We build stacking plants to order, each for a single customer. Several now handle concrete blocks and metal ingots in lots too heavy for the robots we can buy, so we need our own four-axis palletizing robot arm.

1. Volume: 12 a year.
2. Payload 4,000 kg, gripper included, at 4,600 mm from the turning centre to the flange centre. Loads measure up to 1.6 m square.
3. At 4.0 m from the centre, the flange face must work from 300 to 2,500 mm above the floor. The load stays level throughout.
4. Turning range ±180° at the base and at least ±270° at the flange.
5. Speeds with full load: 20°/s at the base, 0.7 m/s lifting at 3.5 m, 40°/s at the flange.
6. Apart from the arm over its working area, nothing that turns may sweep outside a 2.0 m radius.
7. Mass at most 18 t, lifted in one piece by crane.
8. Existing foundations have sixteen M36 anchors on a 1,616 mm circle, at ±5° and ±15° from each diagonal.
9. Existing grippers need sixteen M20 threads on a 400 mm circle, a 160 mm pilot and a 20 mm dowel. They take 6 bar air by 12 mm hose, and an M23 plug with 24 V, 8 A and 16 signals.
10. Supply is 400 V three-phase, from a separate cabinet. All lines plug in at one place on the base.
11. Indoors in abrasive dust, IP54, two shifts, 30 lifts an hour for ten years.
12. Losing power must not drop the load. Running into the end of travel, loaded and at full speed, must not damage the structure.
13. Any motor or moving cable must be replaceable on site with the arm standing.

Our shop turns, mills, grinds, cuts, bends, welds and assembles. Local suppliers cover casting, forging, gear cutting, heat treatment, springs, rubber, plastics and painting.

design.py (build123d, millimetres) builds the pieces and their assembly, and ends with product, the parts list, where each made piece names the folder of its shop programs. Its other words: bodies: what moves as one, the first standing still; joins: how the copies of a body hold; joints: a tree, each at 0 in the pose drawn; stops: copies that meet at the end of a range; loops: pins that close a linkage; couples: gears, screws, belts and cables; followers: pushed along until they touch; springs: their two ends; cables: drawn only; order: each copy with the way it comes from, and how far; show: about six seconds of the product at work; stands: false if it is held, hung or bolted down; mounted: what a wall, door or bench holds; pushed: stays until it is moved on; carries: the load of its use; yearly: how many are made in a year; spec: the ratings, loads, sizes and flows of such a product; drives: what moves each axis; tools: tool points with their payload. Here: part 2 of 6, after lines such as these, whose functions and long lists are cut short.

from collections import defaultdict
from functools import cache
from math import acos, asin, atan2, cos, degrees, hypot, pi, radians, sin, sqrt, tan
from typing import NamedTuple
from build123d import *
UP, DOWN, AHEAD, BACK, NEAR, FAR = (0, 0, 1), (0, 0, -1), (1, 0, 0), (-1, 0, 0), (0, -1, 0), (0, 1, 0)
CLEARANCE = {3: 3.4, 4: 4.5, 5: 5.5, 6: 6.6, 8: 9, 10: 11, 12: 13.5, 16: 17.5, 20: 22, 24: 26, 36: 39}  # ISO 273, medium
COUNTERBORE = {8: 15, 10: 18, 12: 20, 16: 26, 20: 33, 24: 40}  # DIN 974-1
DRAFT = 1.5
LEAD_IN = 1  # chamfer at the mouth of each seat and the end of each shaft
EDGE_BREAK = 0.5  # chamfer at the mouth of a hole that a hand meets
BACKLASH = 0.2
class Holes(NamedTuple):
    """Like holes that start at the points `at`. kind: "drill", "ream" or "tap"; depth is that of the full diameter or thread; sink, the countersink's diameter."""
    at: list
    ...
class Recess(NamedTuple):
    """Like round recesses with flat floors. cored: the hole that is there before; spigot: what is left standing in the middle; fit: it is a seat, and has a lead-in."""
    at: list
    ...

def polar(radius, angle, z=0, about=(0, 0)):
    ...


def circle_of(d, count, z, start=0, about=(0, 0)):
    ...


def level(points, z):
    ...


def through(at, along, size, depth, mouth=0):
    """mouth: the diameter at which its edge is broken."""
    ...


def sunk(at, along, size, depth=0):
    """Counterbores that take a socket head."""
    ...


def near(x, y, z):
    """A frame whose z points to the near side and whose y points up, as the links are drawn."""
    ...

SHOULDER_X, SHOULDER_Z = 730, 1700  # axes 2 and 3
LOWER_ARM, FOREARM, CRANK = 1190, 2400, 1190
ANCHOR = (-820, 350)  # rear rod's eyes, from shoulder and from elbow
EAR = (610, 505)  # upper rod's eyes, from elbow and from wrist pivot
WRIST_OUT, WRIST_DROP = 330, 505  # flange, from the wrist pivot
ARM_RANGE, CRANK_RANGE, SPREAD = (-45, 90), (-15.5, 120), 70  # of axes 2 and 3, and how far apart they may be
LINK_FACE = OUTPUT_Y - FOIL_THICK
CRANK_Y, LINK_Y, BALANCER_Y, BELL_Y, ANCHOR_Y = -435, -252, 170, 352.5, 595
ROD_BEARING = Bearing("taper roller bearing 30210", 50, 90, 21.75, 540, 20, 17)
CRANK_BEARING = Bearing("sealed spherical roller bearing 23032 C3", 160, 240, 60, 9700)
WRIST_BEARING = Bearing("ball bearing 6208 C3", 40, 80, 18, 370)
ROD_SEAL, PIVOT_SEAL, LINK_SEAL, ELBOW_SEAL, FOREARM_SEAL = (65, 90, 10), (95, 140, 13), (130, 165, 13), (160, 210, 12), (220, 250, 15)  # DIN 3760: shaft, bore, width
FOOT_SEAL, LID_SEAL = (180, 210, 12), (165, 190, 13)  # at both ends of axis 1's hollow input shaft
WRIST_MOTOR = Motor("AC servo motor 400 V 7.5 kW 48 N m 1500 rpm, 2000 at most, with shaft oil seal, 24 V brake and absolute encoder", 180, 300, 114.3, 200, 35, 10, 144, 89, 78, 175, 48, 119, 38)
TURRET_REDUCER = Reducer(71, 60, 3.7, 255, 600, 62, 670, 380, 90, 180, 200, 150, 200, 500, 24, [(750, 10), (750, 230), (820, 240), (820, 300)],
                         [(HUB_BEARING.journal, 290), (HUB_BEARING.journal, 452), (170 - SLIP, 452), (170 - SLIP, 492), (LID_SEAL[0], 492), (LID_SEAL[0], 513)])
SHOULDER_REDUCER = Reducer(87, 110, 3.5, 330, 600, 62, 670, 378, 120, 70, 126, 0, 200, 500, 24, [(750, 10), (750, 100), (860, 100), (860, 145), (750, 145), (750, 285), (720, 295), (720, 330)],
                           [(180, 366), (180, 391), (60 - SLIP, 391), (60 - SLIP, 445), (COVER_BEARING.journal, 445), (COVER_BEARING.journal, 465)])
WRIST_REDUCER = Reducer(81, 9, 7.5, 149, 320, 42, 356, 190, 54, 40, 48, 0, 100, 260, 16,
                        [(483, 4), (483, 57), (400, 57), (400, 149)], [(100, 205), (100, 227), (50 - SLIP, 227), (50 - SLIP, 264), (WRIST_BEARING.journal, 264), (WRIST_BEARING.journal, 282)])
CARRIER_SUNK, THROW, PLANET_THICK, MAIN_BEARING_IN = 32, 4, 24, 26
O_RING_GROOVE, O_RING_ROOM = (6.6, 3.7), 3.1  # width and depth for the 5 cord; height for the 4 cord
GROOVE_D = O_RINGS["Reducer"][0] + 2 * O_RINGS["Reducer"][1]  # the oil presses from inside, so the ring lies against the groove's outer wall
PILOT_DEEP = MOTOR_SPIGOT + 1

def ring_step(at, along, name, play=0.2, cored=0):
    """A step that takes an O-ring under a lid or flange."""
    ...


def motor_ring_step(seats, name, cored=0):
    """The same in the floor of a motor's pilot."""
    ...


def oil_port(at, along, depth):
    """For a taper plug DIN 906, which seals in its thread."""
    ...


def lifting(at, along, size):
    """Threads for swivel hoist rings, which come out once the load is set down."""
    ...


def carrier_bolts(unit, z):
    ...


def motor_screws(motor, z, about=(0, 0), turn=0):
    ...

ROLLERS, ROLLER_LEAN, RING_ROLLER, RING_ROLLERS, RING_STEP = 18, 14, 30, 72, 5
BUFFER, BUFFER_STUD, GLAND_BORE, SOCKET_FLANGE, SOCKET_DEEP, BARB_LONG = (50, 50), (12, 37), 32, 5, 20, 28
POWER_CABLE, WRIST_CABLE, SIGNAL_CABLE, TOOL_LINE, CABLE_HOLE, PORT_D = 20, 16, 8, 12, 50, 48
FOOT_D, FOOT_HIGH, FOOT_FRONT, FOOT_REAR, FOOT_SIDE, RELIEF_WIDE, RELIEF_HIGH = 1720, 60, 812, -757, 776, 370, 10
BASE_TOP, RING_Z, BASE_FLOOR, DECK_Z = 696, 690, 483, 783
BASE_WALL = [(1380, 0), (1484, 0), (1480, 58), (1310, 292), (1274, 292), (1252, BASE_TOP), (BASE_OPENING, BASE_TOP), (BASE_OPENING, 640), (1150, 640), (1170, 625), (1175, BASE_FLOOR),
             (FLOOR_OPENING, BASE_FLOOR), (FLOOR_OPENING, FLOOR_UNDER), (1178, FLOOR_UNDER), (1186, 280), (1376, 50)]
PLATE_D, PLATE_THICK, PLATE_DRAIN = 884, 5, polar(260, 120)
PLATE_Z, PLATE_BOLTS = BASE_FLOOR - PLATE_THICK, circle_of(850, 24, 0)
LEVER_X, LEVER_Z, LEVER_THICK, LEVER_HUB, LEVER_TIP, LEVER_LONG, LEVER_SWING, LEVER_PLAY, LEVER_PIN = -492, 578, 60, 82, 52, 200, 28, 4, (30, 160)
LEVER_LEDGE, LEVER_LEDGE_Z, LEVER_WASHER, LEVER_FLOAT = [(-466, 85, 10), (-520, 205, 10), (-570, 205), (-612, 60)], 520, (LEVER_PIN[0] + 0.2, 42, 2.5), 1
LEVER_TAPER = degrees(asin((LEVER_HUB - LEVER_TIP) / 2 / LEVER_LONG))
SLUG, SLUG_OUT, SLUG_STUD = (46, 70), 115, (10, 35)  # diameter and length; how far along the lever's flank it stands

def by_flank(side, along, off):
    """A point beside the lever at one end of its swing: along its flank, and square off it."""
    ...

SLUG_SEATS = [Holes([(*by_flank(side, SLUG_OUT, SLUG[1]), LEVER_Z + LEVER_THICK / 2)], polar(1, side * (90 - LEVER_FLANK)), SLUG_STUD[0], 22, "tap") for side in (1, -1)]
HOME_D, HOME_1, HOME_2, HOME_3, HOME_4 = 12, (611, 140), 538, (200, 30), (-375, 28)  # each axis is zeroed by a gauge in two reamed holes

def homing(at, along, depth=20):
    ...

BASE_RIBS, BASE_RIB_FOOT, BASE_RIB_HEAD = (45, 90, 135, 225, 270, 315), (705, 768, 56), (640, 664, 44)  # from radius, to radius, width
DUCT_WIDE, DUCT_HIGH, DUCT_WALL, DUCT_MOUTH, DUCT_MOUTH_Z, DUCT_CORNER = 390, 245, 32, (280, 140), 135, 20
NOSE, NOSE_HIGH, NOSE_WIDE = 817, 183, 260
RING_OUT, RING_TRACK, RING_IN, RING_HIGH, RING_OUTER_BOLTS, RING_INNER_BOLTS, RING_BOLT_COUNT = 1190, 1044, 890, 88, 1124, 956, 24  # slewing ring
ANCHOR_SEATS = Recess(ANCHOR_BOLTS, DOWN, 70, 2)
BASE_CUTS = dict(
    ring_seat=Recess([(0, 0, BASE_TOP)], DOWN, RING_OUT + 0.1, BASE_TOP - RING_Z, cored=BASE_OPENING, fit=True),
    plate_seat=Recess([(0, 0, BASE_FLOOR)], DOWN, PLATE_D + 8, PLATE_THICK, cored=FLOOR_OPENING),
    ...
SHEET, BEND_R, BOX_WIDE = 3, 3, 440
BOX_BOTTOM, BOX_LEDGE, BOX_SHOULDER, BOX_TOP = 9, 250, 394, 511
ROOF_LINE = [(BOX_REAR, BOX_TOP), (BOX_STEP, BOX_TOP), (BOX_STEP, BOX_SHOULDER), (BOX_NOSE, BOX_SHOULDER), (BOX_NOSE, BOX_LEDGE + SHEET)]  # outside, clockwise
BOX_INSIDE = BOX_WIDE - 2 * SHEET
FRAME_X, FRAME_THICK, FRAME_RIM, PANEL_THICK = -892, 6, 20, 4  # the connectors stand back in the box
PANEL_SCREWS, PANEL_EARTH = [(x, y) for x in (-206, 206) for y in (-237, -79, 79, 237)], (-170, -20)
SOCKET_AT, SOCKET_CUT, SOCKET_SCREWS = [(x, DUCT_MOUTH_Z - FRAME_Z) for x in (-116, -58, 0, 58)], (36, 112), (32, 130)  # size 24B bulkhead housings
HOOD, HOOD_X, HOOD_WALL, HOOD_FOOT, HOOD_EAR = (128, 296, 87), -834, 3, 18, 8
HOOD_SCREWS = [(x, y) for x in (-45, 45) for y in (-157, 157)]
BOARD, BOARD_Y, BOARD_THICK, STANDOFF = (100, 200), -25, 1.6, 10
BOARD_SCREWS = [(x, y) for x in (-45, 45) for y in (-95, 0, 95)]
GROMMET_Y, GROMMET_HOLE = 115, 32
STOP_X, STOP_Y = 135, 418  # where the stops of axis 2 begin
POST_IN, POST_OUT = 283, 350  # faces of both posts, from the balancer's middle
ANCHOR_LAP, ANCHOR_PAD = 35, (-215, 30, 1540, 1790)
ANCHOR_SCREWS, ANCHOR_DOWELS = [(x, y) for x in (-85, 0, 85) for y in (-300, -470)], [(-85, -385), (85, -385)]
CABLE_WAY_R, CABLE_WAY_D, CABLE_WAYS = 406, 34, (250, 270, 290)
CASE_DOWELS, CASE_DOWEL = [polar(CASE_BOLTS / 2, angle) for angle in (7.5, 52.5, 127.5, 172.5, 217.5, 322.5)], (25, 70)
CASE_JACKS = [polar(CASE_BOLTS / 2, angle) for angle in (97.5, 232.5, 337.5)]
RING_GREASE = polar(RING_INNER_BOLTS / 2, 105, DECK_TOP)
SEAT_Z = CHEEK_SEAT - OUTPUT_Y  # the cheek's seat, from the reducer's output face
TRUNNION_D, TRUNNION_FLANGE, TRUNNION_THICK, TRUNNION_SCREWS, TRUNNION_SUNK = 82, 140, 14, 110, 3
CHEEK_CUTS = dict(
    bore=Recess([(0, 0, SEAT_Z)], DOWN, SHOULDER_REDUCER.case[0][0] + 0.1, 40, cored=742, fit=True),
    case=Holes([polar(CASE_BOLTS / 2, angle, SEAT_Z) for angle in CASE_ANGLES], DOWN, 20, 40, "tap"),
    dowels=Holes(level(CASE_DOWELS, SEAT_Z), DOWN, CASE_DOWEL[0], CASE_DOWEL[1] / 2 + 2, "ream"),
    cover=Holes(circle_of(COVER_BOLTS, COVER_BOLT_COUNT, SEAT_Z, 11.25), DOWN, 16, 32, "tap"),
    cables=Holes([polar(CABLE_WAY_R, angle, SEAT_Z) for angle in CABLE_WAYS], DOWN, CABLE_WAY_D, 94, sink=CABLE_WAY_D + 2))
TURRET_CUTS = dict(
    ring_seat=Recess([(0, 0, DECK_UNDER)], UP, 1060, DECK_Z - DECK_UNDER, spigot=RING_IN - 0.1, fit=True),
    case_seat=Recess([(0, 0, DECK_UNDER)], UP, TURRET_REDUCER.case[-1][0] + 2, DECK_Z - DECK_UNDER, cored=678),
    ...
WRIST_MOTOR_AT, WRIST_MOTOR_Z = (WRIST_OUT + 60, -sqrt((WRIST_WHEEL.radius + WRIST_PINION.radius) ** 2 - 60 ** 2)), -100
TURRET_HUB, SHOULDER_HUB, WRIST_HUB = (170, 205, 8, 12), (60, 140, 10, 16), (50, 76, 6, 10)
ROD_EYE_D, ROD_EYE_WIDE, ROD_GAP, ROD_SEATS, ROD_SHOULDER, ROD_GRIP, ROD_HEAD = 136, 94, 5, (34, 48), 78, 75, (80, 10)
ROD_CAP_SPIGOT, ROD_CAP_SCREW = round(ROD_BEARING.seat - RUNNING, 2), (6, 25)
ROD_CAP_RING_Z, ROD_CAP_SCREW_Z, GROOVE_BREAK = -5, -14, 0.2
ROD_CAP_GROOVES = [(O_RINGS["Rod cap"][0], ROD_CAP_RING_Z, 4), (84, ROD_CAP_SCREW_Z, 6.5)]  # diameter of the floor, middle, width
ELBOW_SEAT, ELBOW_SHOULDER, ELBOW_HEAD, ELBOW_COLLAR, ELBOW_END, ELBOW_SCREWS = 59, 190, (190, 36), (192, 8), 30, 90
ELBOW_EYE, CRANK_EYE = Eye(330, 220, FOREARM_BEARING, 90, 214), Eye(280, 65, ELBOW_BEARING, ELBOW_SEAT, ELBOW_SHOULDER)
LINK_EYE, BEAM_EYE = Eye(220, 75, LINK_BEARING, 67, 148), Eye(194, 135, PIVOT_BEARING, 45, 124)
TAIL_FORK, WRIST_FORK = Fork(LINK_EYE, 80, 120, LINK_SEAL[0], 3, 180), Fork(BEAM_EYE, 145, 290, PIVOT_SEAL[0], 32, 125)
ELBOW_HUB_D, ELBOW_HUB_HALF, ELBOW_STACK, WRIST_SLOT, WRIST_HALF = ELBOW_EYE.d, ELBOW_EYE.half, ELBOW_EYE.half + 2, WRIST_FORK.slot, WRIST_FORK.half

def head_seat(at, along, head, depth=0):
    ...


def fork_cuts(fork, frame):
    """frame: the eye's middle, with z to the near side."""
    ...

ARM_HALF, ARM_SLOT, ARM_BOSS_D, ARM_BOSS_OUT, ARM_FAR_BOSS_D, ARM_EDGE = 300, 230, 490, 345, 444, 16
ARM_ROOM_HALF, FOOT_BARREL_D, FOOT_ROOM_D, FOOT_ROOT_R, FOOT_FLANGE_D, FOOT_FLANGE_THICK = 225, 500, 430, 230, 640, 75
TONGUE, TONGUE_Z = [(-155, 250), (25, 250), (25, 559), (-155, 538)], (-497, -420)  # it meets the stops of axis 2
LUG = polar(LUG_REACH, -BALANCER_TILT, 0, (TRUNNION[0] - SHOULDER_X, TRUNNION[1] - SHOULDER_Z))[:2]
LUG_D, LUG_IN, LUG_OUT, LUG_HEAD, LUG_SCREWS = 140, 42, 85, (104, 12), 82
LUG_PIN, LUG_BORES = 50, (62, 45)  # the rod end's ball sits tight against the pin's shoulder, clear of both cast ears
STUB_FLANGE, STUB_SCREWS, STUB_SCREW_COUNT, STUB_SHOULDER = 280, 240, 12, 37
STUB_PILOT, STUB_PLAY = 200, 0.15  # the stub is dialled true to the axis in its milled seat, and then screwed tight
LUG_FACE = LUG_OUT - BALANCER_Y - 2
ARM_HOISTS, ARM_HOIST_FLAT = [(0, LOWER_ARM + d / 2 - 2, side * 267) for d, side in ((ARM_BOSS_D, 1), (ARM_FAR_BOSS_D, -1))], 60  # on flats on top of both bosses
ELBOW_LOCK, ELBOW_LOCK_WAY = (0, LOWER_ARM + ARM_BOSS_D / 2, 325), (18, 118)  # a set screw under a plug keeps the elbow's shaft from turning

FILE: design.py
ARM_CUTS = dict(
    pilot=Recess([(0, 0, -LINK_FACE)], UP, SHOULDER_REDUCER.pilot, 12, cored=188, fit=True),
    stub=Recess([(0, 0, ARM_BOSS_OUT)], DOWN, STUB_PILOT, 12, cored=188, fit=True),
    head=head_seat([(0, LOWER_ARM, ARM_BOSS_OUT)], DOWN, ELBOW_HEAD),
    collar=Recess([(0, LOWER_ARM, -ARM_HALF - 4)], UP, ELBOW_COLLAR[0] + 4, 4),
    lug_face=Recess([(*LUG, LUG_FACE + 2)], DOWN, LUG_HEAD[0] + 2, 2),
    elbow_near=Holes([(0, LOWER_ARM, ARM_BOSS_OUT - ELBOW_HEAD[1])], DOWN, ELBOW_SEAL[0], 84, "ream", ELBOW_SEAL[0] + 2),
    elbow_far=Holes([(0, LOWER_ARM, -ARM_HALF)], UP, ELBOW_SEAL[0], 75, "ream", ELBOW_SEAL[0] + 2),
    lock_way=Holes([ELBOW_LOCK], NEAR, *ELBOW_LOCK_WAY),
    lock=Holes([(0, ELBOW_LOCK[1] - ELBOW_LOCK_WAY[1], ELBOW_LOCK[2])], NEAR, 16, 38, "tap"),
    lifting=lifting(ARM_HOISTS, NEAR, 24),
    home_2=homing((0, HOME_2, TONGUE_Z[0]), UP),
    home_3=homing((HOME_3[0], LOWER_ARM + HOME_3[1], -ARM_HALF - 4), UP, 78),
    near_lug=Holes([(*LUG, LUG_FACE)], DOWN, LUG_BORES[0], LUG_OUT - LUG_IN + 2, "ream", LUG_BORES[0] + 2),
    far_lug=Holes([(*LUG, LUG_IN - BALANCER_Y)], DOWN, LUG_BORES[1], LUG_OUT + LUG_IN + 4, "ream"),
    lug_screws=Holes(circle_of(LUG_SCREWS, 2, LUG_FACE, 110, LUG), DOWN, 8, 18, "tap"),
    carrier=Holes([(-x, y, z) for x, y, z in carrier_bolts(SHOULDER_REDUCER, -LINK_FACE)], UP, 24, 48, "tap"),
    stub_screws=Holes(circle_of(STUB_SCREWS, STUB_SCREW_COUNT, ARM_BOSS_OUT), DOWN, 12, 24, "tap"))

# ---------------------------------------------------------------- crank and counterweight; origin on axis 2
CRANK_HALF, CRANK_HUB_D, CRANK_OUT, WEIGHT_SEAT = 55, 640, LINK_FACE + CRANK_Y, 60
CRANK_SIDE = [(-2090, -175, 30), (-1320, -180), (-660, -180, 200), (-100, -300), (-140, 275), (-520, 22, 60), (-760, 85, 30), (-930, 85, 60), (-1220, 173, 60), (-1335, 173), (-1490, 262), (-2090, 262, 30)]
CRANK_WEB, CRANK_WEB_DEEP = [(-1290, -168, 20), (-660, -168, 200), (-170, -272, 20), (-170, 240, 20), (-520, 9, 60), (-760, 73, 30), (-930, 73, 60), (-1220, 160, 60), (-1290, 160, 20)], 85  # on its inner side
CRANK_PAD = [(-2070, -160), (-1340, -160), (-1340, 150), (-1500, 245), (-2070, 245)]
# The pin's flange is screwed to the boss, and its shank is pressed in
# At full reach the link bends that joint with 31 kN m: 21 MPa against the 68 with which twelve M20 clamp it. It stays shut at the drive's peak torque too.
CRANK_BOSS_D, CRANK_BOSS, CRANK_SEAT = 304, 88, 76
CRANK_FLANGE, CRANK_SHANK, CRANK_SHRINK, CRANK_PIN_END = (270, LINK_Y - CRANK_Y - CRANK_EYE.half - 4 - CRANK_SEAT), (ELBOW_SEAL[0], 93), 0.08, 102
CRANK_PIN_SCREWS = circle_of(218, 12, 0, 15)
WEIGHT_SIDE = [(-2175, -180, 18), (-1308, -180), (-1308, 173), (-1335, 173), (-1495, 290), (-2175, 290, 18)]
WEIGHT_WIDE, WEIGHT_CHAMFER, WEIGHT_NOSE = 405, 16, [(-1300, 8), (-1300, 420), (-1499, 420)]
WEIGHT_CORES, WEIGHT_CORE_D, WEIGHT_CORE_DEEP = [(x, y) for x in (-2025, -1850, -1675, -1500) for y in (-35, 130)], 76, 300  # the block is cored from behind
WEIGHT_BOLTS, WEIGHT_DOWELS = [(x, y) for x in (-1930, -1750, -1570) for y in (-115, 205)], [(-1930, 48), (-1500, 48)]
WEIGHT_BOSSES = [(-2027, 110, 84, 303), (-1650, 110, 84, 303), (-1765, 270, 54, 297), (-1610, 270, 54, 297)]  # x, z, diameter, top: the first two are lifting points
CRANK_CUTS = dict(
    pilot=Recess([(0, 0, CRANK_OUT)], DOWN, SHOULDER_REDUCER.pilot, 12, cored=188, fit=True),
    bearing=Recess([(0, 0, -CRANK_HALF)], UP, CRANK_BEARING.seat, CRANK_BEARING.width + 2, cored=188, fit=True),
    weight_heads=sunk(level(WEIGHT_BOLTS, -CRANK_HALF), UP, 24),
    pin_end=Holes([(-CRANK, 0, CRANK_HALF)], DOWN, CRANK_PIN_END + 3, CRANK_HALF + CRANK_BOSS + 2),
    pin_seat=Recess([(-CRANK, 0, -CRANK_BOSS)], UP, CRANK_FLANGE[0] + 4, CRANK_BOSS - CRANK_SEAT),
    pin=Holes([(-CRANK, 0, -CRANK_SEAT)], UP, CRANK_SHANK[0], CRANK_SHANK[1] + 2, "ream", CRANK_SHANK[0] + 2),
    pin_screws=Holes([(x - CRANK, y, -CRANK_SEAT) for x, y, _ in CRANK_PIN_SCREWS], UP, 20, 44, "tap"),
    lifting=lifting([(-845, CRANK_SIDE[6][1], 0)], NEAR, 24),
    weight=through(level(WEIGHT_BOLTS, WEIGHT_SEAT), DOWN, 24, 100),
    dowels=Holes(level(WEIGHT_DOWELS, WEIGHT_SEAT), DOWN, 20, 27, "ream", 22),
    carrier=Holes(carrier_bolts(SHOULDER_REDUCER, CRANK_OUT), DOWN, 24, 48, "tap"))
WEIGHT_CUTS = dict(
    clamps=Holes(level(WEIGHT_CORES[2:6:3], WEIGHT_WIDE), DOWN, 9, WEIGHT_WIDE - WEIGHT_CORE_DEEP + 2, sink=9 + 2 * EDGE_BREAK),  # they hold the casting on the machine
    bolts=Holes(level(WEIGHT_BOLTS, 0), UP, 24, 48, "tap"),
    dowels=Holes(level(WEIGHT_DOWELS, 0), UP, 20, 27, "ream", 22),
    lifting=lifting([(x, top, z) for x, z, _, top in WEIGHT_BOSSES[:2]], NEAR, 24))

# ---------------------------------------------------------------- drive link, bell crank, rods and anchor; each from its first eye
LINK_HALF, ROD_HALF = 55, 35
LINK_NECK_R = 150  # the bent link pulls along its inner edge, which runs out into both eyes; behind the crank
LINK_SIDE = [(-80, 10), (84, 110), (25, 149, LINK_NECK_R), (-12, 250, 60), (-12, LOWER_ARM - 250, 60), (39, LOWER_ARM - 110, LINK_NECK_R), (76, LOWER_ARM - 77),
             (-80, LOWER_ARM - 10), (-163, LOWER_ARM - 238, 60), (-163, 238, 60)]
REAR_ROD_SIDE = [(-35, -45), (25, 50), (-100, 150, 130), (-100, LOWER_ARM - 150, 130), (25, LOWER_ARM - 50), (-35, LOWER_ARM + 45), (-198, LOWER_ARM - 125, 190), (-198, 125, 190)]
REAR_ROD_BOSS = (30, (-82, 1068), ROD_HALF + 4)
UPPER_ROD_SIDE = [(10, -65), (190, -44, 700), (FOREARM - 190, -44, 700), (FOREARM - 10, -65), (FOREARM - 10, 65), (FOREARM - 190, 44, 700), (190, 44, 700), (10, 65)]
UPPER_ROD_FLUTE, FLUTE_DEEP = [(1215, -26, 10), (2215, -26, 300), (2315, -38, 10), (2315, 38, 10), (2215, 26, 300), (1215, 26, 10)], 14
BELL_HALF, BELL_FACE, BELL_HUB_D, BELL_HUB_FAR = 32, 42.5, 320, 87.5
BELL_EYE = CRANK_EYE._replace(d=BELL_HUB_D, half=(BELL_FACE + BELL_HUB_FAR) / 2)
BELL_SIDE = [(-810, 292), (-750, 274, 60), (-100, -15), (70, 15), (548, 405, 120), (620, 445), (580, 555), (480, 516, 200), (-735, 386, 150), (-800, 405)]
BELL_BLEND = [(0, -BELL_FACE + 2), (ROD_EYE_D - 8, -BELL_FACE + 2), (420, 1 - BELL_HALF), (420, BELL_HALF - 1), (ROD_EYE_D - 8, BELL_FACE - 2), (0, BELL_FACE - 2)]
BELL_RIBS = [(ANCHOR, [(-810, 304), (-620, 300), (-620, 316), (-805, 392)]), (EAR, [(612, 458), (578, 542), (452, 410), (461, 398)])]  # a rib runs out from each eye into the web
ANCHOR_HALF, ANCHOR_BOSS, ANCHOR_BOSS_D = 30, 96, 140
ANCHOR_SIDE = [(-107, -45, 10), (-66, -160), (-125, -255), (-125, -515, 20), (130, -515, 20), (130, -322), (225, -322), (225, -235), (197, -235), (48, 78, 60), (-45, 60)]
ANCHOR_FACE = [(-112, -502), (117, -502), (117, -262), (-112, -262)]


def rod_cap_lock(x, y, way, angle):
    """The thread of the set screw that keeps an eye's cap, in line with the grease nipple"""
    at = polar(ROD_EYE_D / 2, angle, -way * (ROD_EYE_WIDE / 2 + ROD_CAP_SCREW_Z), (x, y))
    return Holes([at], polar(-1, angle), ROD_CAP_SCREW[0], (ROD_EYE_D - ROD_CAP_GROOVES[1][0]) / 2, "tap")


def rod_eye_cuts(x, y, way, nipple):
    """An eye whose pin comes from the +z (way 1) or the -z side: seats for seal and first bearing on that side, for the second and the cap on the other."""
    face = way * ROD_EYE_WIDE / 2
    return [Recess([(x, y, face)], (0, 0, -way), ROD_BEARING.seat, ROD_SEATS[0], fit=True),
            Recess([(x, y, -face)], (0, 0, way), ROD_BEARING.seat, ROD_SEATS[1], fit=True),
            Holes([(x, y, ROD_EYE_WIDE / 2)], DOWN, ROD_SHOULDER, ROD_EYE_WIDE),
            *grease_way((x, y), ROD_EYE_D, ROD_SHOULDER, nipple, way * (ROD_SEATS[1] - ROD_SEATS[0]) / 2),
            rod_cap_lock(x, y, way, nipple)]


def grease_way(eye, d, bore, angle, z=0):
    """A nipple's thread in the rim of an eye, and the passage from it to the room between the bearings."""
    at, inward = [polar(d / 2, angle, z, eye)], polar(-1, angle)
    return [Holes(at, inward, 6, (d - bore) / 2 + 2), Holes(at, inward, 10, 10, "tap", pitch=1)]


def eye_cuts(eye, at, nipple, middle=0, cored=False):
    """The two seats, the bore between them unless it is cored, and the grease way."""
    top = middle + eye.half
    seats = [Recess([(*at, z)], along, eye.bearing.seat, eye.seat, eye.shoulder * cored, True) for z, along in ((top, DOWN), (middle - eye.half, UP))]
    return [*seats, *([] if cored else [Holes([(*at, top)], DOWN, eye.shoulder, 2 * eye.half, "ream")]), *grease_way(at, eye.d, eye.shoulder, nipple, middle)]


LINK_CUTS = eye_cuts(CRANK_EYE, (0, 0), 270) + eye_cuts(LINK_EYE, (0, LOWER_ARM), 160)
REAR_ROD_EYES, UPPER_ROD_EYES = [(0, 0, -1, 315), (0, LOWER_ARM, 1, 0)], [(0, 0, -1, 200), (FOREARM, 0, 1, 290)]  # x, y, the pin's side, the nipple's angle
REAR_ROD_CUTS, UPPER_ROD_CUTS = [[cut for eye in eyes for cut in rod_eye_cuts(*eye)] for eyes in (REAR_ROD_EYES, UPPER_ROD_EYES)]
BELL_CUTS = eye_cuts(BELL_EYE, (0, 0), 270, BELL_FACE - BELL_EYE.half, cored=True) + [
    head_seat([(*ANCHOR, BELL_FACE)], DOWN, ROD_HEAD), head_seat([(*EAR, -BELL_FACE)], UP, ROD_HEAD),
    Holes([(*ANCHOR, BELL_FACE - ROD_HEAD[1])], DOWN, ROD_SEAL[0], 2 * BELL_FACE, "ream", ROD_SEAL[0] + 2),
    Holes([(*EAR, ROD_HEAD[1] - BELL_FACE)], UP, ROD_SEAL[0], 2 * BELL_FACE, "ream", ROD_SEAL[0] + 2)]
ANCHOR_CUTS = dict(
    head=head_seat([(0, 0, -ANCHOR_HALF)], UP, ROD_HEAD, ANCHOR_HALF + ANCHOR_BOSS - ROD_GRIP),
    heads=sunk(level(ANCHOR_SCREWS, -ANCHOR_HALF), UP, 20),
    pin=Holes([(0, 0, ANCHOR_BOSS - ROD_GRIP)], UP, ROD_SEAL[0], ROD_GRIP + 2, "ream", ROD_SEAL[0] + 2),
    screws=through(level(ANCHOR_SCREWS, ANCHOR_LAP), DOWN, 20, 50),
    dowels=Holes(level(ANCHOR_DOWELS, ANCHOR_LAP), DOWN, 25, 32, "ream", 27))

# ---------------------------------------------------------------- forearm; origin at the elbow. Rows: x, bottom, top, far side, near side
JOINT_X, FLANGE_X, JOINT_HALF, JOINT_BOTTOM, JOINT_TOP = 328, 392, 190, -6, 275
TAIL_ROWS = [(-1095, -83, 102, 132, 372), (-1005, -79, 114, 132, 372), (-380, -38, 234, -110, 150), (-170, -26, 275, -150, 150), (100, -8, 275, -JOINT_HALF, JOINT_HALF), (JOINT_X, JOINT_BOTTOM, JOINT_TOP, -JOINT_HALF, JOINT_HALF)]
TAIL_ROOM = [(-960, -46, 92, 145, 326), (-380, -9, 205, -80, 120), (-170, 2, 247, -122, 122), (100, 20, 247, -160, 160), (225, 22, 247, -160, 160), (268, 55, 205, -85, 85), (JOINT_X + 1, 55, 205, -85, 85)]
TAIL_BOSS_D, FOREARM_EDGE = 226, 14
TAIL_GAP = [(-140, -140), (302, -140), (120, 52, 30), (78, 140), (-140, 140)]  # from the link's pin
JOINT_NOTCH = [(JOINT_X - 14, -8), (JOINT_X + 1, -8), (JOINT_X + 1, 12), (JOINT_X - 4, 12)]  # a bar goes in here to part the joint
TAIL_PAD, TAIL_PAD_Z, FLANGE_TAB = (-733, -697, -65, -50), (110, 200), (JOINT_X, 355, -14, 0)
BULGE, BULGE_Z, BULGE_ROOM, BULGE_WALL = (-160, 150, 168, 258), -219, (-135, 130, 180, 244), 9  # the cables come in through it, between the tail and the fork's far cheek
TAIL_WAY = Location(Plane((BULGE[0], 212, -183), x_dir=UP, z_dir=BACK))
WINDOW_AT, WINDOW, FOREARM_LID = (230, 177), (70, 80), (150, 132)
FOREARM_LID_AT = (245, 177)
FOREARM_LID_SCREWS = [(x, y) for x in (-62, 62) for y in (-53, 53)]
JOINT_BOLTS, JOINT_DOWELS = [(y, z) for y in (45, 98, 150, 200, 248) for z in (-164, 164)], [(250, -60), (250, 60)]
BEAM_ROWS = [(FLANGE_X - 5, 26, 233, 138), (570, 26, 233, 113), (730, 26, 219, 113), (2150, -62, 89, 95), (2300, -72, 77, 122), (FOREARM, -74, 70, 122)]  # x, bottom, top, half width
# Toward the flange the sides flare out to the bolt rows and the walls thicken from 28 to 48 and more
# They run out into the flange in a fillet, where each pick of the rated load changes the stress by 140 MPa at most
BEAM_ROOT_R, BEAM_SPOT = 30, 14  # the counterbores begin this far up the fillet
BEAM_ROOM = [(JOINT_X - 1, 74, 185, 70), (450, 74, 185, 70), (730, 53, 192, 85), (2150, -35, 62, 68), (2230, -40, 55, 68)]
BEAM_PADS = [[(1160, 30), (1173, -30), (1320, -30), (1345, 20)], [(1905, -20), (1919, -64), (2025, -64), (2035, -30)]]
BEAM_PAD_HALF, BEAM_EXIT, BEAM_PIP = 50, (2080, 18, -96), (18, 482, 19)  # the pip: diameter, x, bottom
BEAM_CLAMP_HOLE = (1290, -18)  # holds the casting on the machine
TAIL_FORK_CUTS = fork_cuts(TAIL_FORK, Pos(-CRANK, 0, -LINK_Y))
TAIL_CUTS = eye_cuts(ELBOW_EYE, (0, 0), 240, cored=True) + [
    *TAIL_FORK_CUTS.values(),
    TAIL_PORT := Holes([(*WINDOW_AT, -JOINT_HALF)], UP, PORT_D, 45),
    homing((*HOME_3, -JOINT_HALF), UP),
    Holes([(FOREARM_LID_AT[0] + x, FOREARM_LID_AT[1] + y, JOINT_HALF) for x, y in FOREARM_LID_SCREWS], DOWN, 6, 13, "tap"),
    Holes([(JOINT_X, y, z) for y, z in JOINT_BOLTS], BACK, 24, 42, "tap"),
    TAIL_DOWELS := Holes([(JOINT_X, y, z) for y, z in JOINT_DOWELS], BACK, 16, 22, "ream", 18)]
BEAM_HEADS = sunk([(FLANGE_X + BEAM_SPOT, y, z) for y, z in JOINT_BOLTS], BACK, 24, BEAM_SPOT + 26)

BEAM_CUTS = eye_cuts(BEAM_EYE, (FOREARM, 0), 330) + [
    BEAM_HEADS, through([(JOINT_X, y, z) for y, z in JOINT_BOLTS], AHEAD, 24, 44),
    Holes([(JOINT_X, y, z) for y, z in JOINT_DOWELS], AHEAD, 16, 22, "ream", 18),
    Holes([(*BEAM_CLAMP_HOLE, BEAM_PAD_HALF)], DOWN, 9, 2 * BEAM_PAD_HALF + 2)]

# ---------------------------------------------------------------- wrist; origin at its pivot, axes as the robot's
WRIST_BOSS_D, WRIST_SIDE, WRIST_CHEEK_IN, WRIST_WALL, EAR_D, EAR_Y = 196, 275, 215, (145, 200), 175, (121, 206)
WRIST_PLATE, HOUSING_D, HOUSING_BOTTOM, OUTPUT_Z, CHAMBER_TOP = (52, 597, -223, -150), 535, -392, -449, -185
WRIST_CHEEK = [(-70, -68), (52, -223), (330, -223), (330, -150), (300, -140, 60), (66, 70)]
WRIST_BACK = [(-70, -68), (52, -223), (586, -223), (586, -42), (628, 0, 20), (628, 252, 200), (692, 478), (535, 548), (394, 331, 60), (112, 92, 70), (0, 92)]
WRIST_RIB = [(564, -160), (586, -160), (586, -42), (628, 0, 20), (628, 252, 200), (685, 453), (664, 459), (606, 255, 200), (606, 9), (564, -33)]
WRIST_RIB_SIDE = [(-120, -160), (150, -160), (150, 470), (125, 470), (-60, 0)]  # y, z
WRIST_BLEND = [(0, 0), (290, 0), (230, 5, 60), (WRIST_BOSS_D - 8, WRIST_HALF - WRIST_SIDE - 2), (0, WRIST_HALF - WRIST_SIDE - 2)]
WRIST_LUG, NECK_D, NECK_BORE, NECK_PLATE = (300, 360, -325), 130, 70, 20
WRIST_CASE_BOLTS, WRIST_CASE_COUNT, WRIST_CABLE_AT = 444, 12, (195, -112)
WRIST_OIL, WRIST_DRAIN_Z = (WRIST_OUT + 60, 85), -345
OUTLET_AT, OUTLET, OUTLET_THICK = (460, 290), (100, 130), 4  # it holds the tool's air union and socket, which look down
OUTLET_SCREWS, OUTLET_HOLES = [(x, -50) for x in (-30, 30)], [(x, 25) for x in (-25, 25)]
FLANGE_D, FLANGE_THICK, TOOL_PILOT, TOOL_BOLTS = 494, WRIST_DROP + OUTPUT_Z, 160, 400  # 16 x M20, a pilot and a dowel, laid out like ISO 9409-1 but beyond its sizes
WRIST_CUTS = dict(
    case_ring=ring_step([(WRIST_OUT, 0, HOUSING_BOTTOM)], UP, "Wrist", 2.5, 392),
    case=Recess([(WRIST_OUT, 0, HOUSING_BOTTOM + O_RING_ROOM)], UP, WRIST_REDUCER.case[-1][0] + 0.1, 25, cored=392, fit=True),
    bearing=Recess([(WRIST_OUT, 0, CHAMBER_TOP - 4)], UP, WRIST_BEARING.floating_seat, WRIST_BEARING.width + 5, fit=True),
    pilot=Recess([(*WRIST_MOTOR_AT, WRIST_MOTOR_Z)], DOWN, WRIST_MOTOR.pilot, PILOT_DEEP, fit=True),
    motor_ring=motor_ring_step([(*WRIST_MOTOR_AT, WRIST_MOTOR_Z)], "Neck"),
    ear_head=head_seat([(EAR[0], EAR_Y[0], EAR[1])], FAR, ROD_HEAD),
    **fork_cuts(WRIST_FORK, near(0, 0, 0)),
    ear=Holes([(EAR[0], EAR_Y[1] - ROD_GRIP, EAR[1])], FAR, ROD_SEAL[0], ROD_GRIP + 2, "ream", ROD_SEAL[0] + 2),
    pinion=Holes([(*WRIST_MOTOR_AT, WRIST_MOTOR_Z)], DOWN, NECK_BORE, 90),
    motor=Holes(motor_screws(WRIST_MOTOR, WRIST_MOTOR_Z, WRIST_MOTOR_AT), DOWN, 12, 24, "tap"),
    bolts=Holes(circle_of(WRIST_CASE_BOLTS, WRIST_CASE_COUNT, HOUSING_BOTTOM, 15, (WRIST_OUT, 0)), UP, 16, 32, "tap"),
    oil=oil_port([(*WRIST_OIL, WRIST_PLATE[3])], DOWN, 39),
    drain=oil_port([(WRIST_OUT, HOUSING_D / 2, WRIST_DRAIN_Z)], NEAR, 15),
    drain_way=Holes([(WRIST_OUT, HOUSING_D / 2, WRIST_DRAIN_Z)], NEAR, 9, 66),
    outlet=Holes([(OUTLET_AT[0] + x, OUTLET_AT[1] + y, WRIST_PLATE[3]) for x, y in OUTLET_SCREWS], DOWN, 6, 12, "tap"),
    home=homing((WRIST_OUT, HOUSING_D / 2, HOME_4[0]), NEAR),
    cables=Holes([(WRIST_CABLE_AT[0], WRIST_WALL[1], WRIST_CABLE_AT[1])], NEAR, CABLE_HOLE, 58, sink=CABLE_HOLE + 4))
FLANGE_CUTS = dict(
    carrier=Recess([(0, 0, FLANGE_THICK)], DOWN, WRIST_REDUCER.pilot, 8, fit=True),
    tool_pilot=Recess([(0, 0, 0)], UP, TOOL_PILOT, 10, fit=True),
    heads=sunk(circle_of(WRIST_REDUCER.bolt_circle, 12, 0, 15), UP, 16),
    bolts=through(circle_of(WRIST_REDUCER.bolt_circle, 12, 0, 15), UP, 16, FLANGE_THICK + 2, COUNTERBORE[16]),
    tool=Holes(circle_of(TOOL_BOLTS, 16, 0, 11.25), UP, 20, 36, "tap", 20 + 2 * EDGE_BREAK),
    home=homing((0, FLANGE_D / 2, HOME_4[1]), NEAR),
    dowel=Holes([(TOOL_BOLTS / 2, 0, 0)], UP, 20, 25, "ream", 22))

# ---------------------------------------------------------------- balancer; origin at its trunnions, z toward the lower arm. Its inside
# Long studs draw the head down on the springs, one bolt at a time; four screws in the barrel's floor then push the piston out until the rod's eye can be pinned.
BARREL_D, BARREL_REAR, BARREL_FRONT, BARREL_BOSS_D, BARREL_BOSS_OUT = 495, -190, 725, 150, 270
BARREL = [(0, BARREL_REAR), (BARREL_D, BARREL_REAR, 50), (BARREL_D, BARREL_FRONT), (404, BARREL_FRONT), (404, 665), (450, 630), (450, -165, 30), (0, -165)]
HEAD_THICK, HEAD_BOLTS, HEAD_BOLT_COUNT, PORT_AT = 55, 452, 12, (425, 32)  # the springs are greased through the port
HEAD_SHAPE = [(0, -45), (130, -45), (134, -6), (176, -6), (180, -35), (222, -35), (226, -6), (500, -6), (496, HEAD_THICK, 4), (0, HEAD_THICK)]
PISTON_D, PISTON_Z, PISTON_THICK, PISTON_STEP, PISTON_ROD_D, ROD_END_LONG = 396, -55, 35, 12, 70, 115
PISTON_HIGH = PISTON_THICK + 2 * PISTON_STEP


class Spring(NamedTuple):
    wire: float
    outside: float
    coils: float
    free: float
    seat: float  # on the piston

    @property
    def bore(self):
        return self.outside - 2 * self.wire

    @property
    def fitted(self):
        return BARREL_FRONT - self.seat


# One in the other, of opposite hands, 120 N/mm together: they pull 44 to 77 kN, toward the middle of the lower arm's range. Over the whole stroke their stress changes by 295 MPa.
OUTER_SPRING, INNER_SPRING = Spring(42, 396, 9.5, 1180, PISTON_Z), Spring(32, 296, 13, 1190, PISTON_Z + PISTON_STEP)
SPRINGS = {"Balancer spring": OUTER_SPRING, "Inner balancer spring": INNER_SPRING}
TRUNNION_BUSH, GUIDE_BUSH, BUSH_FLANGE, END_PLAY = (70, 80, 40), (70, 80, 100), 5, 0.2
TRUNNION_LONG = POST_OUT - TRUNNION_SUNK - BARREL_BOSS_OUT + TRUNNION_BUSH[2]
TRUNNION_SHANK = TRUNNION_LONG - TRUNNION_BUSH[2] - BUSH_FLANGE - END_PLAY  # the trunnions' shoulders take the bushes' flanges, 8 clear of the cast posts
BARREL_CUTS = dict(
    pilot=Recess([(0, 0, BARREL_FRONT)], DOWN, 412, 10, cored=404, fit=True),
    far_bush=Holes([(BARREL_BOSS_OUT, 0, 0)], BACK, TRUNNION_BUSH[1], 55, "ream", TRUNNION_BUSH[1] + 2),
    near_bush=Holes([(-BARREL_BOSS_OUT, 0, 0)], AHEAD, TRUNNION_BUSH[1], 55, "ream", TRUNNION_BUSH[1] + 2),
    bolts=Holes(circle_of(HEAD_BOLTS, HEAD_BOLT_COUNT, BARREL_FRONT, 15), DOWN, 16, 38, "tap"),
    jacks=Holes(circle_of(320, 4, BARREL_REAR, 90), UP, 12, 29, "tap"),
    port=Holes([polar(BARREL_D / 2, 90 + PORT_AT[1], PORT_AT[0])], polar(-1, 90 + PORT_AT[1]), PORT_D, 28))
HEAD_CUTS = dict(
    spigot=Recess([(0, 0, -6)], UP, 510, 6, spigot=412 - 0.1, fit=True),
    spring=Recess([(0, 0, -6)], UP, OUTER_SPRING.outside + 4, 6, spigot=INNER_SPRING.bore - 2),
    heads=sunk(circle_of(HEAD_BOLTS, HEAD_BOLT_COUNT, HEAD_THICK, 15), DOWN, 16),
    bolts=through(circle_of(HEAD_BOLTS, HEAD_BOLT_COUNT, HEAD_THICK, 15), DOWN, 16, HEAD_THICK + 8),
    bush=Holes([(0, 0, HEAD_THICK)], DOWN, GUIDE_BUSH[1], 104, "ream", GUIDE_BUSH[1] + 2))

# ---------------------------------------------------------------- stops: two buffers at each end of axis 2, of axis 3 and of the spread between them
# Each buffer stands in a mild steel sleeve. A touch ends on the buffers; the sleeves' rims bear 410 kN, more than the loaded arm (116) or a drive's rated torque (354).
# In a crash the pair folds at 370 kN over 24 mm and takes 9 kJ, at no more than 190 kN m on the reducer. Full speed and the arm's fall bring 6.5 kJ. Folded sleeves are changed.
STOP_GAP, BUFFER_PITCH, CRANK_STOP_Y, FOLD_STOP_HALF, STRETCH_STOP_Z = 5, 92, -405, 45, (105, 280)
SLEEVE_FLOOR, SLEEVE_HIGH, SLEEVE_BORE, SLEEVE_D = 10, 54, 66, (78, 74)  # the wall thins toward the rim, where the fold begins
CRUSH_SLEEVE = [(CLEARANCE[12], 0), (SLEEVE_D[0], 0), (SLEEVE_D[0], SLEEVE_FLOOR), (SLEEVE_D[1], SLEEVE_HIGH - 6), (SLEEVE_D[1], SLEEVE_HIGH), (SLEEVE_BORE, SLEEVE_HIGH), (SLEEVE_BORE, SLEEVE_FLOOR), (CLEARANCE[12], SLEEVE_FLOOR)]


class Stop(NamedTuple):
    """A seat for buffers, seen from the near side: its middle, and the angle at which it looks."""
    middle: tuple
    looks: float

    def at(self, along, behind=0):
        return polar(along, self.looks + 90, 0, polar(-behind, self.looks, 0, self.middle))[:2]

    def block(self, half, heel, deep):
        return [self.at(-half), self.at(half), self.at(heel, deep), self.at(-heel, deep)]


def stop_for(a, b, share, turn, about):
    """The seat for a striker that has turned by `turn`. It strikes with the edge from a to b of an anticlockwise outline, at that share of its length."""
    point, looks = Vector(a[:2]) * (1 - share) + Vector(b[:2]) * share, degrees(atan2(b[1] - a[1], b[0] - a[0])) - 90 - turn
    struck = polar(point.length, degrees(atan2(point.Y, point.X)) - turn, 0, about)
    return Stop(polar(SLEEVE_FLOOR + BUFFER[1] + STOP_GAP, looks, 0, struck)[:2], looks + 180)


def buffer_holes(stop, frame, places):
    """places: along the seat, and toward the near side."""
    plane = Plane(frame)
    at = [tuple(plane.from_local_coords((*stop.at(along), z))) for along, z in places]
    return Holes(at, tuple(plane.from_local_coords(polar(-1, stop.looks)) - plane.origin), BUFFER_STUD[0], BUFFER_STUD[1] - SLEEVE_FLOOR + 4, "tap")


def in_line(z):
    return [(side * BUFFER_PITCH / 2, z) for side in (-1, 1)]


SHOULDER_AT, ELBOW_AT = (SHOULDER_X, SHOULDER_Z), (0, LOWER_ARM)
REAR_STOP, FRONT_STOP = stop_for(TONGUE[3], TONGUE[0], 0.325, ARM_RANGE[0], SHOULDER_AT), stop_for(*TONGUE[1:3], 0.69, ARM_RANGE[1], SHOULDER_AT)
CRANK_STOPS = [stop_for(*CRANK_SIDE[2:4], 0.46, CRANK_RANGE[0], SHOULDER_AT), stop_for(*CRANK_SIDE[4:6], 0.76, CRANK_RANGE[1], SHOULDER_AT)]
FOLD_STOP, STRETCH_STOP = stop_for(*BEAM_PADS[0][1:3], 0.5, SPREAD, ELBOW_AT), stop_for(*TAIL_ROWS[1:3], 0.24, -SPREAD, ELBOW_AT)
REAR_STOP_LUG = [(142, 1950, 6), (169, 1815), (STOP_X, 1752), (290, 1752), REAR_STOP.at(-88), REAR_STOP.at(88), (228, 1950)]
FRONT_STOP_LUG = [FRONT_STOP.at(88), FRONT_STOP.at(88, 100), (1322, 1570, 6), (1335, 1648, 6), (1300, 1668), FRONT_STOP.at(-92)]
FOLD_STOP_LUG = [FOLD_STOP.at(-88), FOLD_STOP.at(88), polar(FOOT_ROOT_R, 25)[:2], polar(FOOT_ROOT_R, -45)[:2]]
TURRET_BUFFERS = [*(buffer_holes(stop, near(0, 0, 0), in_line(sum(TONGUE_Z) / 2)) for stop in (REAR_STOP, FRONT_STOP)), *(buffer_holes(stop, near(0, 0, 0), in_line(449)) for stop in CRANK_STOPS)]
ARM_BUFFERS = [buffer_holes(FOLD_STOP, Location(), in_line(0)), buffer_holes(STRETCH_STOP, Location(), [(0, z + along) for along, z in in_line(sum(STRETCH_STOP_Z) / 2)])]
TURRET_CUTS |= {f"buffers_{k}": holes for k, holes in enumerate(TURRET_BUFFERS)}
ARM_CUTS |= {f"buffers_{k}": holes for k, holes in enumerate(ARM_BUFFERS)}

# ---------------------------------------------------------------- holes in bought units
SOCKET_HOLES = through([(i * SOCKET_SCREWS[0] / 2, j * SOCKET_SCREWS[1] / 2, SOCKET_FLANGE) for i in (-1, 1) for j in (-1, 1)], DOWN, 4, SOCKET_FLANGE)
OUTER_RING_CUTS = dict(heads=sunk(level(BASE_CUTS["ring"].at, RING_HIGH), DOWN, 20, 21), bolts=through(level(BASE_CUTS["ring"].at, RING_HIGH), DOWN, 20, RING_HIGH))
INNER_RING_CUTS = [Holes(level(TURRET_CUTS["ring"].at, RING_HIGH + RING_STEP), DOWN, 20, 42, "tap"), Holes(level([RING_GREASE], RING_HIGH + RING_STEP), DOWN, 6, 20)]
CASE_FACE = SHOULDER_REDUCER.case[3][1]
WRIST_CASE_HOLES = circle_of(WRIST_CASE_BOLTS, WRIST_CASE_COUNT, WRIST_REDUCER.case[0][1], 15)
WRIST_CASE_DRAIN = (0, WRIST_REDUCER.case[0][0] / 2, 22)  # just above the output seal
CASE_CUTS = {
    TURRET_REDUCER.name: dict(bolts=Holes(level(TURRET_CUTS["case"].at, TURRET_REDUCER.case[-1][1]), DOWN, 16, 38, "tap")),
    SHOULDER_REDUCER.name: dict(
        heads=sunk(level(CHEEK_CUTS["case"].at, CASE_FACE), DOWN, 20),
        bolts=through(level(CHEEK_CUTS["case"].at, CASE_FACE), DOWN, 20, CASE_FACE - SEAT_Z),
        dowels=Holes(level(CASE_DOWELS, CASE_FACE), DOWN, CASE_DOWEL[0], CASE_FACE - SEAT_Z, "ream", CASE_DOWEL[0] + 2),
        jacks=Holes(level(CASE_JACKS, CASE_FACE), DOWN, 20, CASE_FACE - SEAT_Z, "tap"),
        cables=Holes(level(CHEEK_CUTS["cables"].at, CASE_FACE), DOWN, CABLE_WAY_D, CASE_FACE - SEAT_Z),
        groove=Recess([(0, 0, SHOULDER_REDUCER.length)], DOWN, GROOVE_D, O_RING_GROOVE[1], spigot=GROOVE_D - 2 * O_RING_GROOVE[0])),
    WRIST_REDUCER.name: dict(heads=sunk(WRIST_CASE_HOLES, UP, 16), bolts=through(WRIST_CASE_HOLES, UP, 16, 53),
                             drain=oil_port([WRIST_CASE_DRAIN], NEAR, 15), drain_way=Holes([WRIST_CASE_DRAIN], NEAR, 6, 60))}
CARRIER_CUTS = {unit.name: dict(heads=sunk(carrier_bolts(unit, unit.length), DOWN, unit.bolt, CARRIER_SUNK), bolts=through(carrier_bolts(unit, unit.length), DOWN, unit.bolt, unit.length))
                for unit in (TURRET_REDUCER, SHOULDER_REDUCER)} | {WRIST_REDUCER.name: dict(bolts=Holes(FLANGE_CUTS["bolts"].at, UP, WRIST_REDUCER.bolt, 36, "tap"))}
CARRIER_CUTS[TURRET_REDUCER.name] |= dict(seal=Recess([(0, 0, TURRET_REDUCER.cheek)], DOWN, FOOT_SEAL[1], FOOT_SEAL[2] + 2), drain=oil_port([PLATE_DRAIN], UP, 12),
                                          drain_way=Holes([PLATE_DRAIN], UP, 10, TURRET_REDUCER.cheek))
HUBS = {TURRET_REDUCER.name: (TURRET_HUB, 28), SHOULDER_REDUCER.name: (SHOULDER_HUB, 27), WRIST_REDUCER.name: (WRIST_HUB, 20)}  # the wheel's hub, and the depth of its threads


def hub_holes(unit):
    (_, bolt_circle, count, size), depth = HUBS[unit.name]
    return Holes(circle_of(bolt_circle, count, unit.hub[1][1]), DOWN, size, depth, "tap")


# ================================================================ sketches and features
def outline(corners, on=Plane.XY):
    """A sketch through corners (x, y), or (x, y, radius) where they are rounded."""
    if sum(a[0] * b[1] - a[1] * b[0] for a, b in zip(corners, corners[1:] + corners[:1])) < 0:
        corners = corners[::-1]
    with BuildSketch(on) as sketch:
        Polygon(*[corner[:2] for corner in corners], align=None)
        for x, y, *radius in corners:
            if radius:
                fillet(sketch.vertices().sort_by_distance((x, y, 0))[0], radius[0])
    return sketch.sketch


def mirrored(corners):
    """The corners of half an outline, and those of its other half across the x axis."""
    return corners + [(x, -y, *radius) for x, y, *radius in corners[::-1]]


def section(corners, on=Plane.XZ):
    """Half a section to revolve about z, through corners (diameter, z) or (diameter, z, radius)."""
    return outline([(d / 2, *rest) for d, *rest in corners], on)


def rounds(d, centres=((0, 0),), on=Plane.XY, bore=0):
    with BuildSketch(on) as sketch:
        with Locations(*[centre[:2] for centre in centres]):
            Circle(d / 2)
            if bore:
                Circle(bore / 2, mode=Mode.SUBTRACT)
    return sketch.sketch


def oblong(x0, x1, y0, y1, radius=0, on=Plane.XY):
    return outline([(x, y, radius) if radius else (x, y) for x, y in ((x0, y0), (x1, y0), (x1, y1), (x0, y1))], on)


def centred(size, at=(0, 0), radius=0, on=Plane.XY):
    return oblong(at[0] - size[0] / 2, at[0] + size[0] / 2, at[1] - size[1] / 2, at[1] + size[1] / 2, radius, on)


def sector(r0, r1, start, end, on=Plane.XY):
    with BuildSketch(on) as sketch:
        with BuildLine():
            outer, inner = CenterArc((0, 0), r1, start, end - start), CenterArc((0, 0), r0, start, end - start)
            Line(outer @ 0, inner @ 0)
            Line(outer @ 1, inner @ 1)
        make_face()
    return sketch.sketch


def at_z(z):
    return Plane.XY.offset(z)


def at_y(y):
    """The upright plane at y, with x and z as its coordinates; its normal points to the near side."""
    return Plane.XZ.offset(-y)


def at_x(x):
    return Plane.YZ.offset(x)


def drafted(sketch, above, below=0, edge=0):
    """A cast block that tapers both ways from the parting at z = 0, with its free edges rounded."""
    with BuildPart() as block:
        for height, way in ((above, UP), (below, DOWN)):
            if height:
                with BuildPart():
                    half = extrude(sketch, height, dir=way)
                    half = draft([face for face in half.faces() if abs(face.normal_at().Z) < 0.5], Plane.XY, DRAFT * way[2])
                    if edge:
                        fillet(half.faces().sort_by(Axis((0, 0, 0), way))[-1].edges(), edge)
    return block.part


def boss(d, at, above, below=0):
    """A round cast boss that tapers both ways from the parting."""
    lean = 2 * tan(radians(DRAFT))
    corners = [(0, -below), *([(d - lean * below, -below)] if below else []), (d, 0), *([(d - lean * above, above)] if above else []), (0, above)]
    return Pos(at[0], at[1]) * revolved(corners)


def revolved(corners):
    with BuildPart() as part:
        revolve(section(corners), Axis.Z)
    return part.part


def prism(sketch, amount, edge):
    """A straight block with the edges of both ends rounded."""
    with BuildPart() as block:
        extrude(sketch, amount)
        way = Axis((0, 0, 0), sketch.faces()[0].normal_at())
        fillet(block.faces().sort_by(way)[0].edges() + block.faces().sort_by(way)[-1].edges(), edge)
    return block.part


def tool_for(cut):
    """What one hole or recess takes away, from z = 0 down; threads are plain, at the major diameter."""
    if isinstance(cut, Recess):
        lead = LEAD_IN if cut.fit else 0
        inner = [(cut.spigot, -cut.depth), (cut.spigot, -lead), (cut.spigot - 2 * lead, 0)] if cut.spigot else [(0, -cut.depth), (0, 0)]
        corners = [(cut.d + 2 * lead, 0), (cut.d, -lead), (cut.d, -cut.depth), *inner]
    else:
        mouth = [(cut.sink, 0), (cut.d, (cut.d - cut.sink) / 2)] if cut.sink else [(cut.d, 0)]
        corners = [(0, 0), *mouth, (cut.d, -cut.depth), (cut.drill, -cut.depth), (cut.drill, -cut.drilled), (0, -cut.drilled - cut.drill / 2 / tan(radians(59)))]
    return revolved(list(dict.fromkeys(corners)))


def facing(point, along):
    """A place at point whose -z points along."""
    return Location(Plane(point, z_dir=-Vector(along)))


def listed(cuts):
    return list(cuts.values()) if isinstance(cuts, dict) else list(cuts)


def machine(cuts):
    """Cuts the recesses and holes into the part that is being built."""
    tools = [(cut, tool_for(cut)) for cut in listed(cuts)]
    if tools:
        add([facing(point, cut.along) * tool for cut, tool in tools for point in cut.at], mode=Mode.SUBTRACT)


def machined(blank, cuts):
    with BuildPart() as part:
        add(blank)
        machine(cuts)
    return part.part


def chamfered(corners, spare=0):
    """A turned section with each outside corner broken at 45 degrees, but for those of drilled holes and those on the diameter `spare`."""
    turn = 1 if sum(a[0] * b[1] - a[1] * b[0] for a, b in zip(corners, corners[1:] + corners[:1])) > 0 else -1
    out = []
    for before, (d, z), after in zip(corners[-1:] + corners[:-1], corners, corners[1:] + corners[:1]):
        a, b = Vector((before[0] - d) / 2, before[1] - z), Vector((after[0] - d) / 2, after[1] - z)
        if 25 < d != spare and turn * b.cross(a).Z > 0 and min(a.length, b.length) > 2.5 * LEAD_IN:
            out += [(round(d + 2 * LEAD_IN * way.X, 3), round(z + LEAD_IN * way.Y, 3)) for way in (a.normalized(), b.normalized())]
        else:
            out.append((d, z))
    return out


def turned(corners, cuts=()):
    with BuildPart() as part:
        revolve(section(chamfered(corners)), Axis.Z)
        machine(cuts)
    return part.part


def teeth(gear):
    """The outline that a 20 degree hob leaves, with a gap on +x: involute flanks over generated roots."""
    m, r, angle = gear.module, gear.radius, radians(20)
    half, nose = pi * m / 4 + BACKLASH / 2, 0.25 * m
    flat = half - 1.25 * m * tan(angle) - nose * tan(pi / 4 - angle / 2)
    flank = []
    for slope in map(radians, (90, 55, 33, 20)):
        deep = m + nose * sin(slope)
        x = deep / tan(slope)
        flank.append((hypot(x, r - deep), atan2(x, r - deep) + (flat + nose * cos(slope) - x) / r))
    start = flank[-1][0]
    for radius in (start + (r + m - start) * k / 5 for k in range(1, 6)):
        roll = acos(r * cos(angle) / radius)
        flank.append((radius, half / r - tan(angle) + angle + tan(roll) - roll))
    step = 360 / gear.teeth
    rising, falling = ([polar(radius, centre + way * degrees(turn), gear.z0) for radius, turn in flank] for centre, way in ((0, 1), (step, -1)))
    with BuildLine() as tooth:
        Line(polar(flank[0][0], -degrees(flank[0][1]), gear.z0), rising[0])
        Spline(*rising)
        ThreePointArc(rising[-1], polar(r + m, step / 2, gear.z0), falling[-1])
        Spline(*falling[::-1])
    return Face(Wire([edge.rotate(Axis.Z, step * k) for k in range(gear.teeth) for edge in tooth.edges()]))


# ================================================================ base and connector box
def lever_outline():
    hub, tip = [[polar(d / 2, side * (90 - LEVER_TAPER), 0, (x, 0)) for side in (1, -1)] for d, x in ((LEVER_HUB, 0), (LEVER_TIP, LEVER_LONG))]
    with BuildSketch() as sketch:
        with BuildLine():
            ThreePointArc(hub[0], (-LEVER_HUB / 2, 0), hub[1])
            Line(hub[1], tip[1])
            ThreePointArc(tip[1], (LEVER_LONG + LEVER_TIP / 2, 0), tip[0])
            Line(tip[0], hub[0])
        make_face()
    return sketch.sketch


def lever_window(on):
    """Its sides are the slugs' seats."""
    far_side, near_side = [[by_flank(side, 0, LEVER_PLAY - 1), (*by_flank(side, SLUG_OUT - 45, SLUG[1]), 10), by_flank(side, LEVER_LONG + 40, SLUG[1])] for side in (1, -1)]
    with BuildSketch(on) as sketch:
        add(outline(far_side + near_side[::-1]))
        add(rounds(LEVER_HUB + 2 * LEVER_PLAY, [(LEVER_X, 0)]))
        add(oblong(LEVER_X, LEVER_X + LEVER_HUB, -LEVER_TIP, LEVER_TIP))
    return sketch.sketch

@cache
def cast_base():
    with BuildPart() as base:
        add(boss(FOOT_D, (0, 0), FOOT_HIGH))
        add(drafted(oblong(FOOT_REAR - 5, FOOT_FRONT, -FOOT_SIDE, FOOT_SIDE), FOOT_HIGH), mode=Mode.INTERSECT)
        revolve(section(BASE_WALL), Axis.Z)
        with BuildPart(mode=Mode.PRIVATE) as rib:
            loft([oblong(r0, r1, -wide / 2, wide / 2, 8, at_z(z)) for (r0, r1, wide), z in ((BASE_RIB_FOOT, FOOT_HIGH - 2), (BASE_RIB_HEAD, 282))])
        add([Rot(0, 0, angle) * rib.part for angle in BASE_RIBS])
        add(drafted(oblong(FOOT_REAR - 10, -600, -DUCT_WIDE / 2, DUCT_WIDE / 2), DUCT_HIGH, edge=8))
        add(drafted(oblong(660, NOSE, -NOSE_WIDE / 2, NOSE_WIDE / 2, 10), NOSE_HIGH, edge=5))
        split(bisect_by=at_x(FOOT_REAR))
        revolve(section([(0, 0), BASE_WALL[0], *BASE_WALL[:-3:-1], (0, BASE_WALL[-2][1])]), Axis.Z, mode=Mode.SUBTRACT)
        add(drafted(oblong(560, NOSE - DUCT_WALL, DUCT_WALL - NOSE_WIDE / 2, NOSE_WIDE / 2 - DUCT_WALL, 15), NOSE_HIGH - DUCT_WALL), mode=Mode.SUBTRACT)
        add(drafted(oblong(FOOT_REAR + DUCT_WALL, -540, -150, 150, 15), DUCT_HIGH - DUCT_WALL), mode=Mode.SUBTRACT)
        extrude(centred(DUCT_MOUTH, (0, DUCT_MOUTH_Z), DUCT_CORNER, at_x(FOOT_REAR)), DUCT_WALL + 10, mode=Mode.SUBTRACT)
        extrude(outline(mirrored(LEVER_LEDGE), at_z(LEVER_LEDGE_Z)), RING_Z - LEVER_LEDGE_Z)
        extrude(lever_window(at_z(LEVER_Z - LEVER_WASHER[2])), LEVER_THICK + 2 * LEVER_WASHER[2] + LEVER_FLOAT, mode=Mode.SUBTRACT)
        for plane in (Plane.XZ, Plane.YZ):  # two channels leave four feet
            extrude(outline([(-RELIEF_WIDE / 2, 0), (RELIEF_WIDE / 2, 0), (RELIEF_WIDE / 2 - 3, RELIEF_HIGH), (3 - RELIEF_WIDE / 2, RELIEF_HIGH)], plane), FOOT_D / 2, both=True, mode=Mode.SUBTRACT)
        machine([ANCHOR_SEATS])
    return base.part


def make_base():
    return machined(cast_base(), BASE_CUTS)


LEVER_CUTS = [Holes([(0, 0, LEVER_THICK)], DOWN, LEVER_PIN[0] + 0.5, LEVER_THICK + 2)]


def make_stop_lever():
    with BuildPart() as lever:
        extrude(lever_outline(), LEVER_THICK, dir=UP)
        machine(LEVER_CUTS)
    return lever.part


SLUG_CUTS = [SLUG_SEATS[0]._replace(at=[(0, 0, 0)], along=UP)]


def make_crush_slug():
    with BuildPart() as slug:
        extrude(rounds(SLUG[0]), SLUG[1])
        machine(SLUG_CUTS)
    return slug.part


def make_torque_plate():
    with BuildPart() as plate:
        with BuildSketch():
            add(rounds(PLATE_D, bore=TURRET_REDUCER.pilot + 0.5))
            add([rounds(CLEARANCE[16], PLATE_BOLTS), rounds(CLEARANCE[24], [*carrier_bolts(TURRET_REDUCER, 0), PLATE_DRAIN])], mode=Mode.SUBTRACT)
        extrude(amount=PLATE_THICK)
    return plate.part


def strip(line):
    """The section of a sheet that is bent at right angles and lies to the right of a line."""
    ways = [(Vector(b) - Vector(a)).normalized() for a, b in zip(line, line[1:])]
    rights = [Vector(way.Y, -way.X) * SHEET for way in ways]
    outside, inside = [line[0]], [tuple(Vector(line[0]) + rights[0])[:2]]
    for k, corner in enumerate(line[1:-1]):
        convex = ways[k].cross(ways[k + 1]).Z < 0
        outside.append((*corner, BEND_R + SHEET * convex))
        inside.append((*tuple(Vector(corner) + rights[k] + rights[k + 1])[:2], BEND_R + SHEET * (not convex)))
    return outline([*outside, line[-1], tuple(Vector(line[-1]) + rights[-1])[:2], *inside[::-1]], Plane.XZ)


ROOF_CUTS = dict(
    grommet=Holes([(HOOD_X, GROMMET_Y, BOX_TOP)], DOWN, GROMMET_HOLE, SHEET),
    hood=Holes([(HOOD_X + x, y, BOX_TOP) for x, y in HOOD_SCREWS], DOWN, 3, 6, "tap"),
    board=Holes([(HOOD_X + x, BOARD_Y + y, BOX_TOP) for x, y in BOARD_SCREWS], DOWN, 3, 6, "tap"))
FRAME_CUTS = [Holes(level(PANEL_SCREWS, 0), DOWN, 6, 9, "tap")]
PANEL_CUTS = dict(
    screws=through(level(PANEL_SCREWS, PANEL_THICK), DOWN, 6, PANEL_THICK),
    earth=through([(*PANEL_EARTH, PANEL_THICK)], DOWN, 6, PANEL_THICK),
    sockets=Holes([(x + i * SOCKET_SCREWS[0] / 2, y + j * SOCKET_SCREWS[1] / 2, PANEL_THICK) for x, y in SOCKET_AT for i in (-1, 1) for j in (-1, 1)], DOWN, 4, 7, "tap"))


def make_box_roof():
    with BuildPart() as roof:
        extrude(strip(ROOF_LINE), BOX_INSIDE / 2, both=True)
        machine(ROOF_CUTS)
    return roof.part
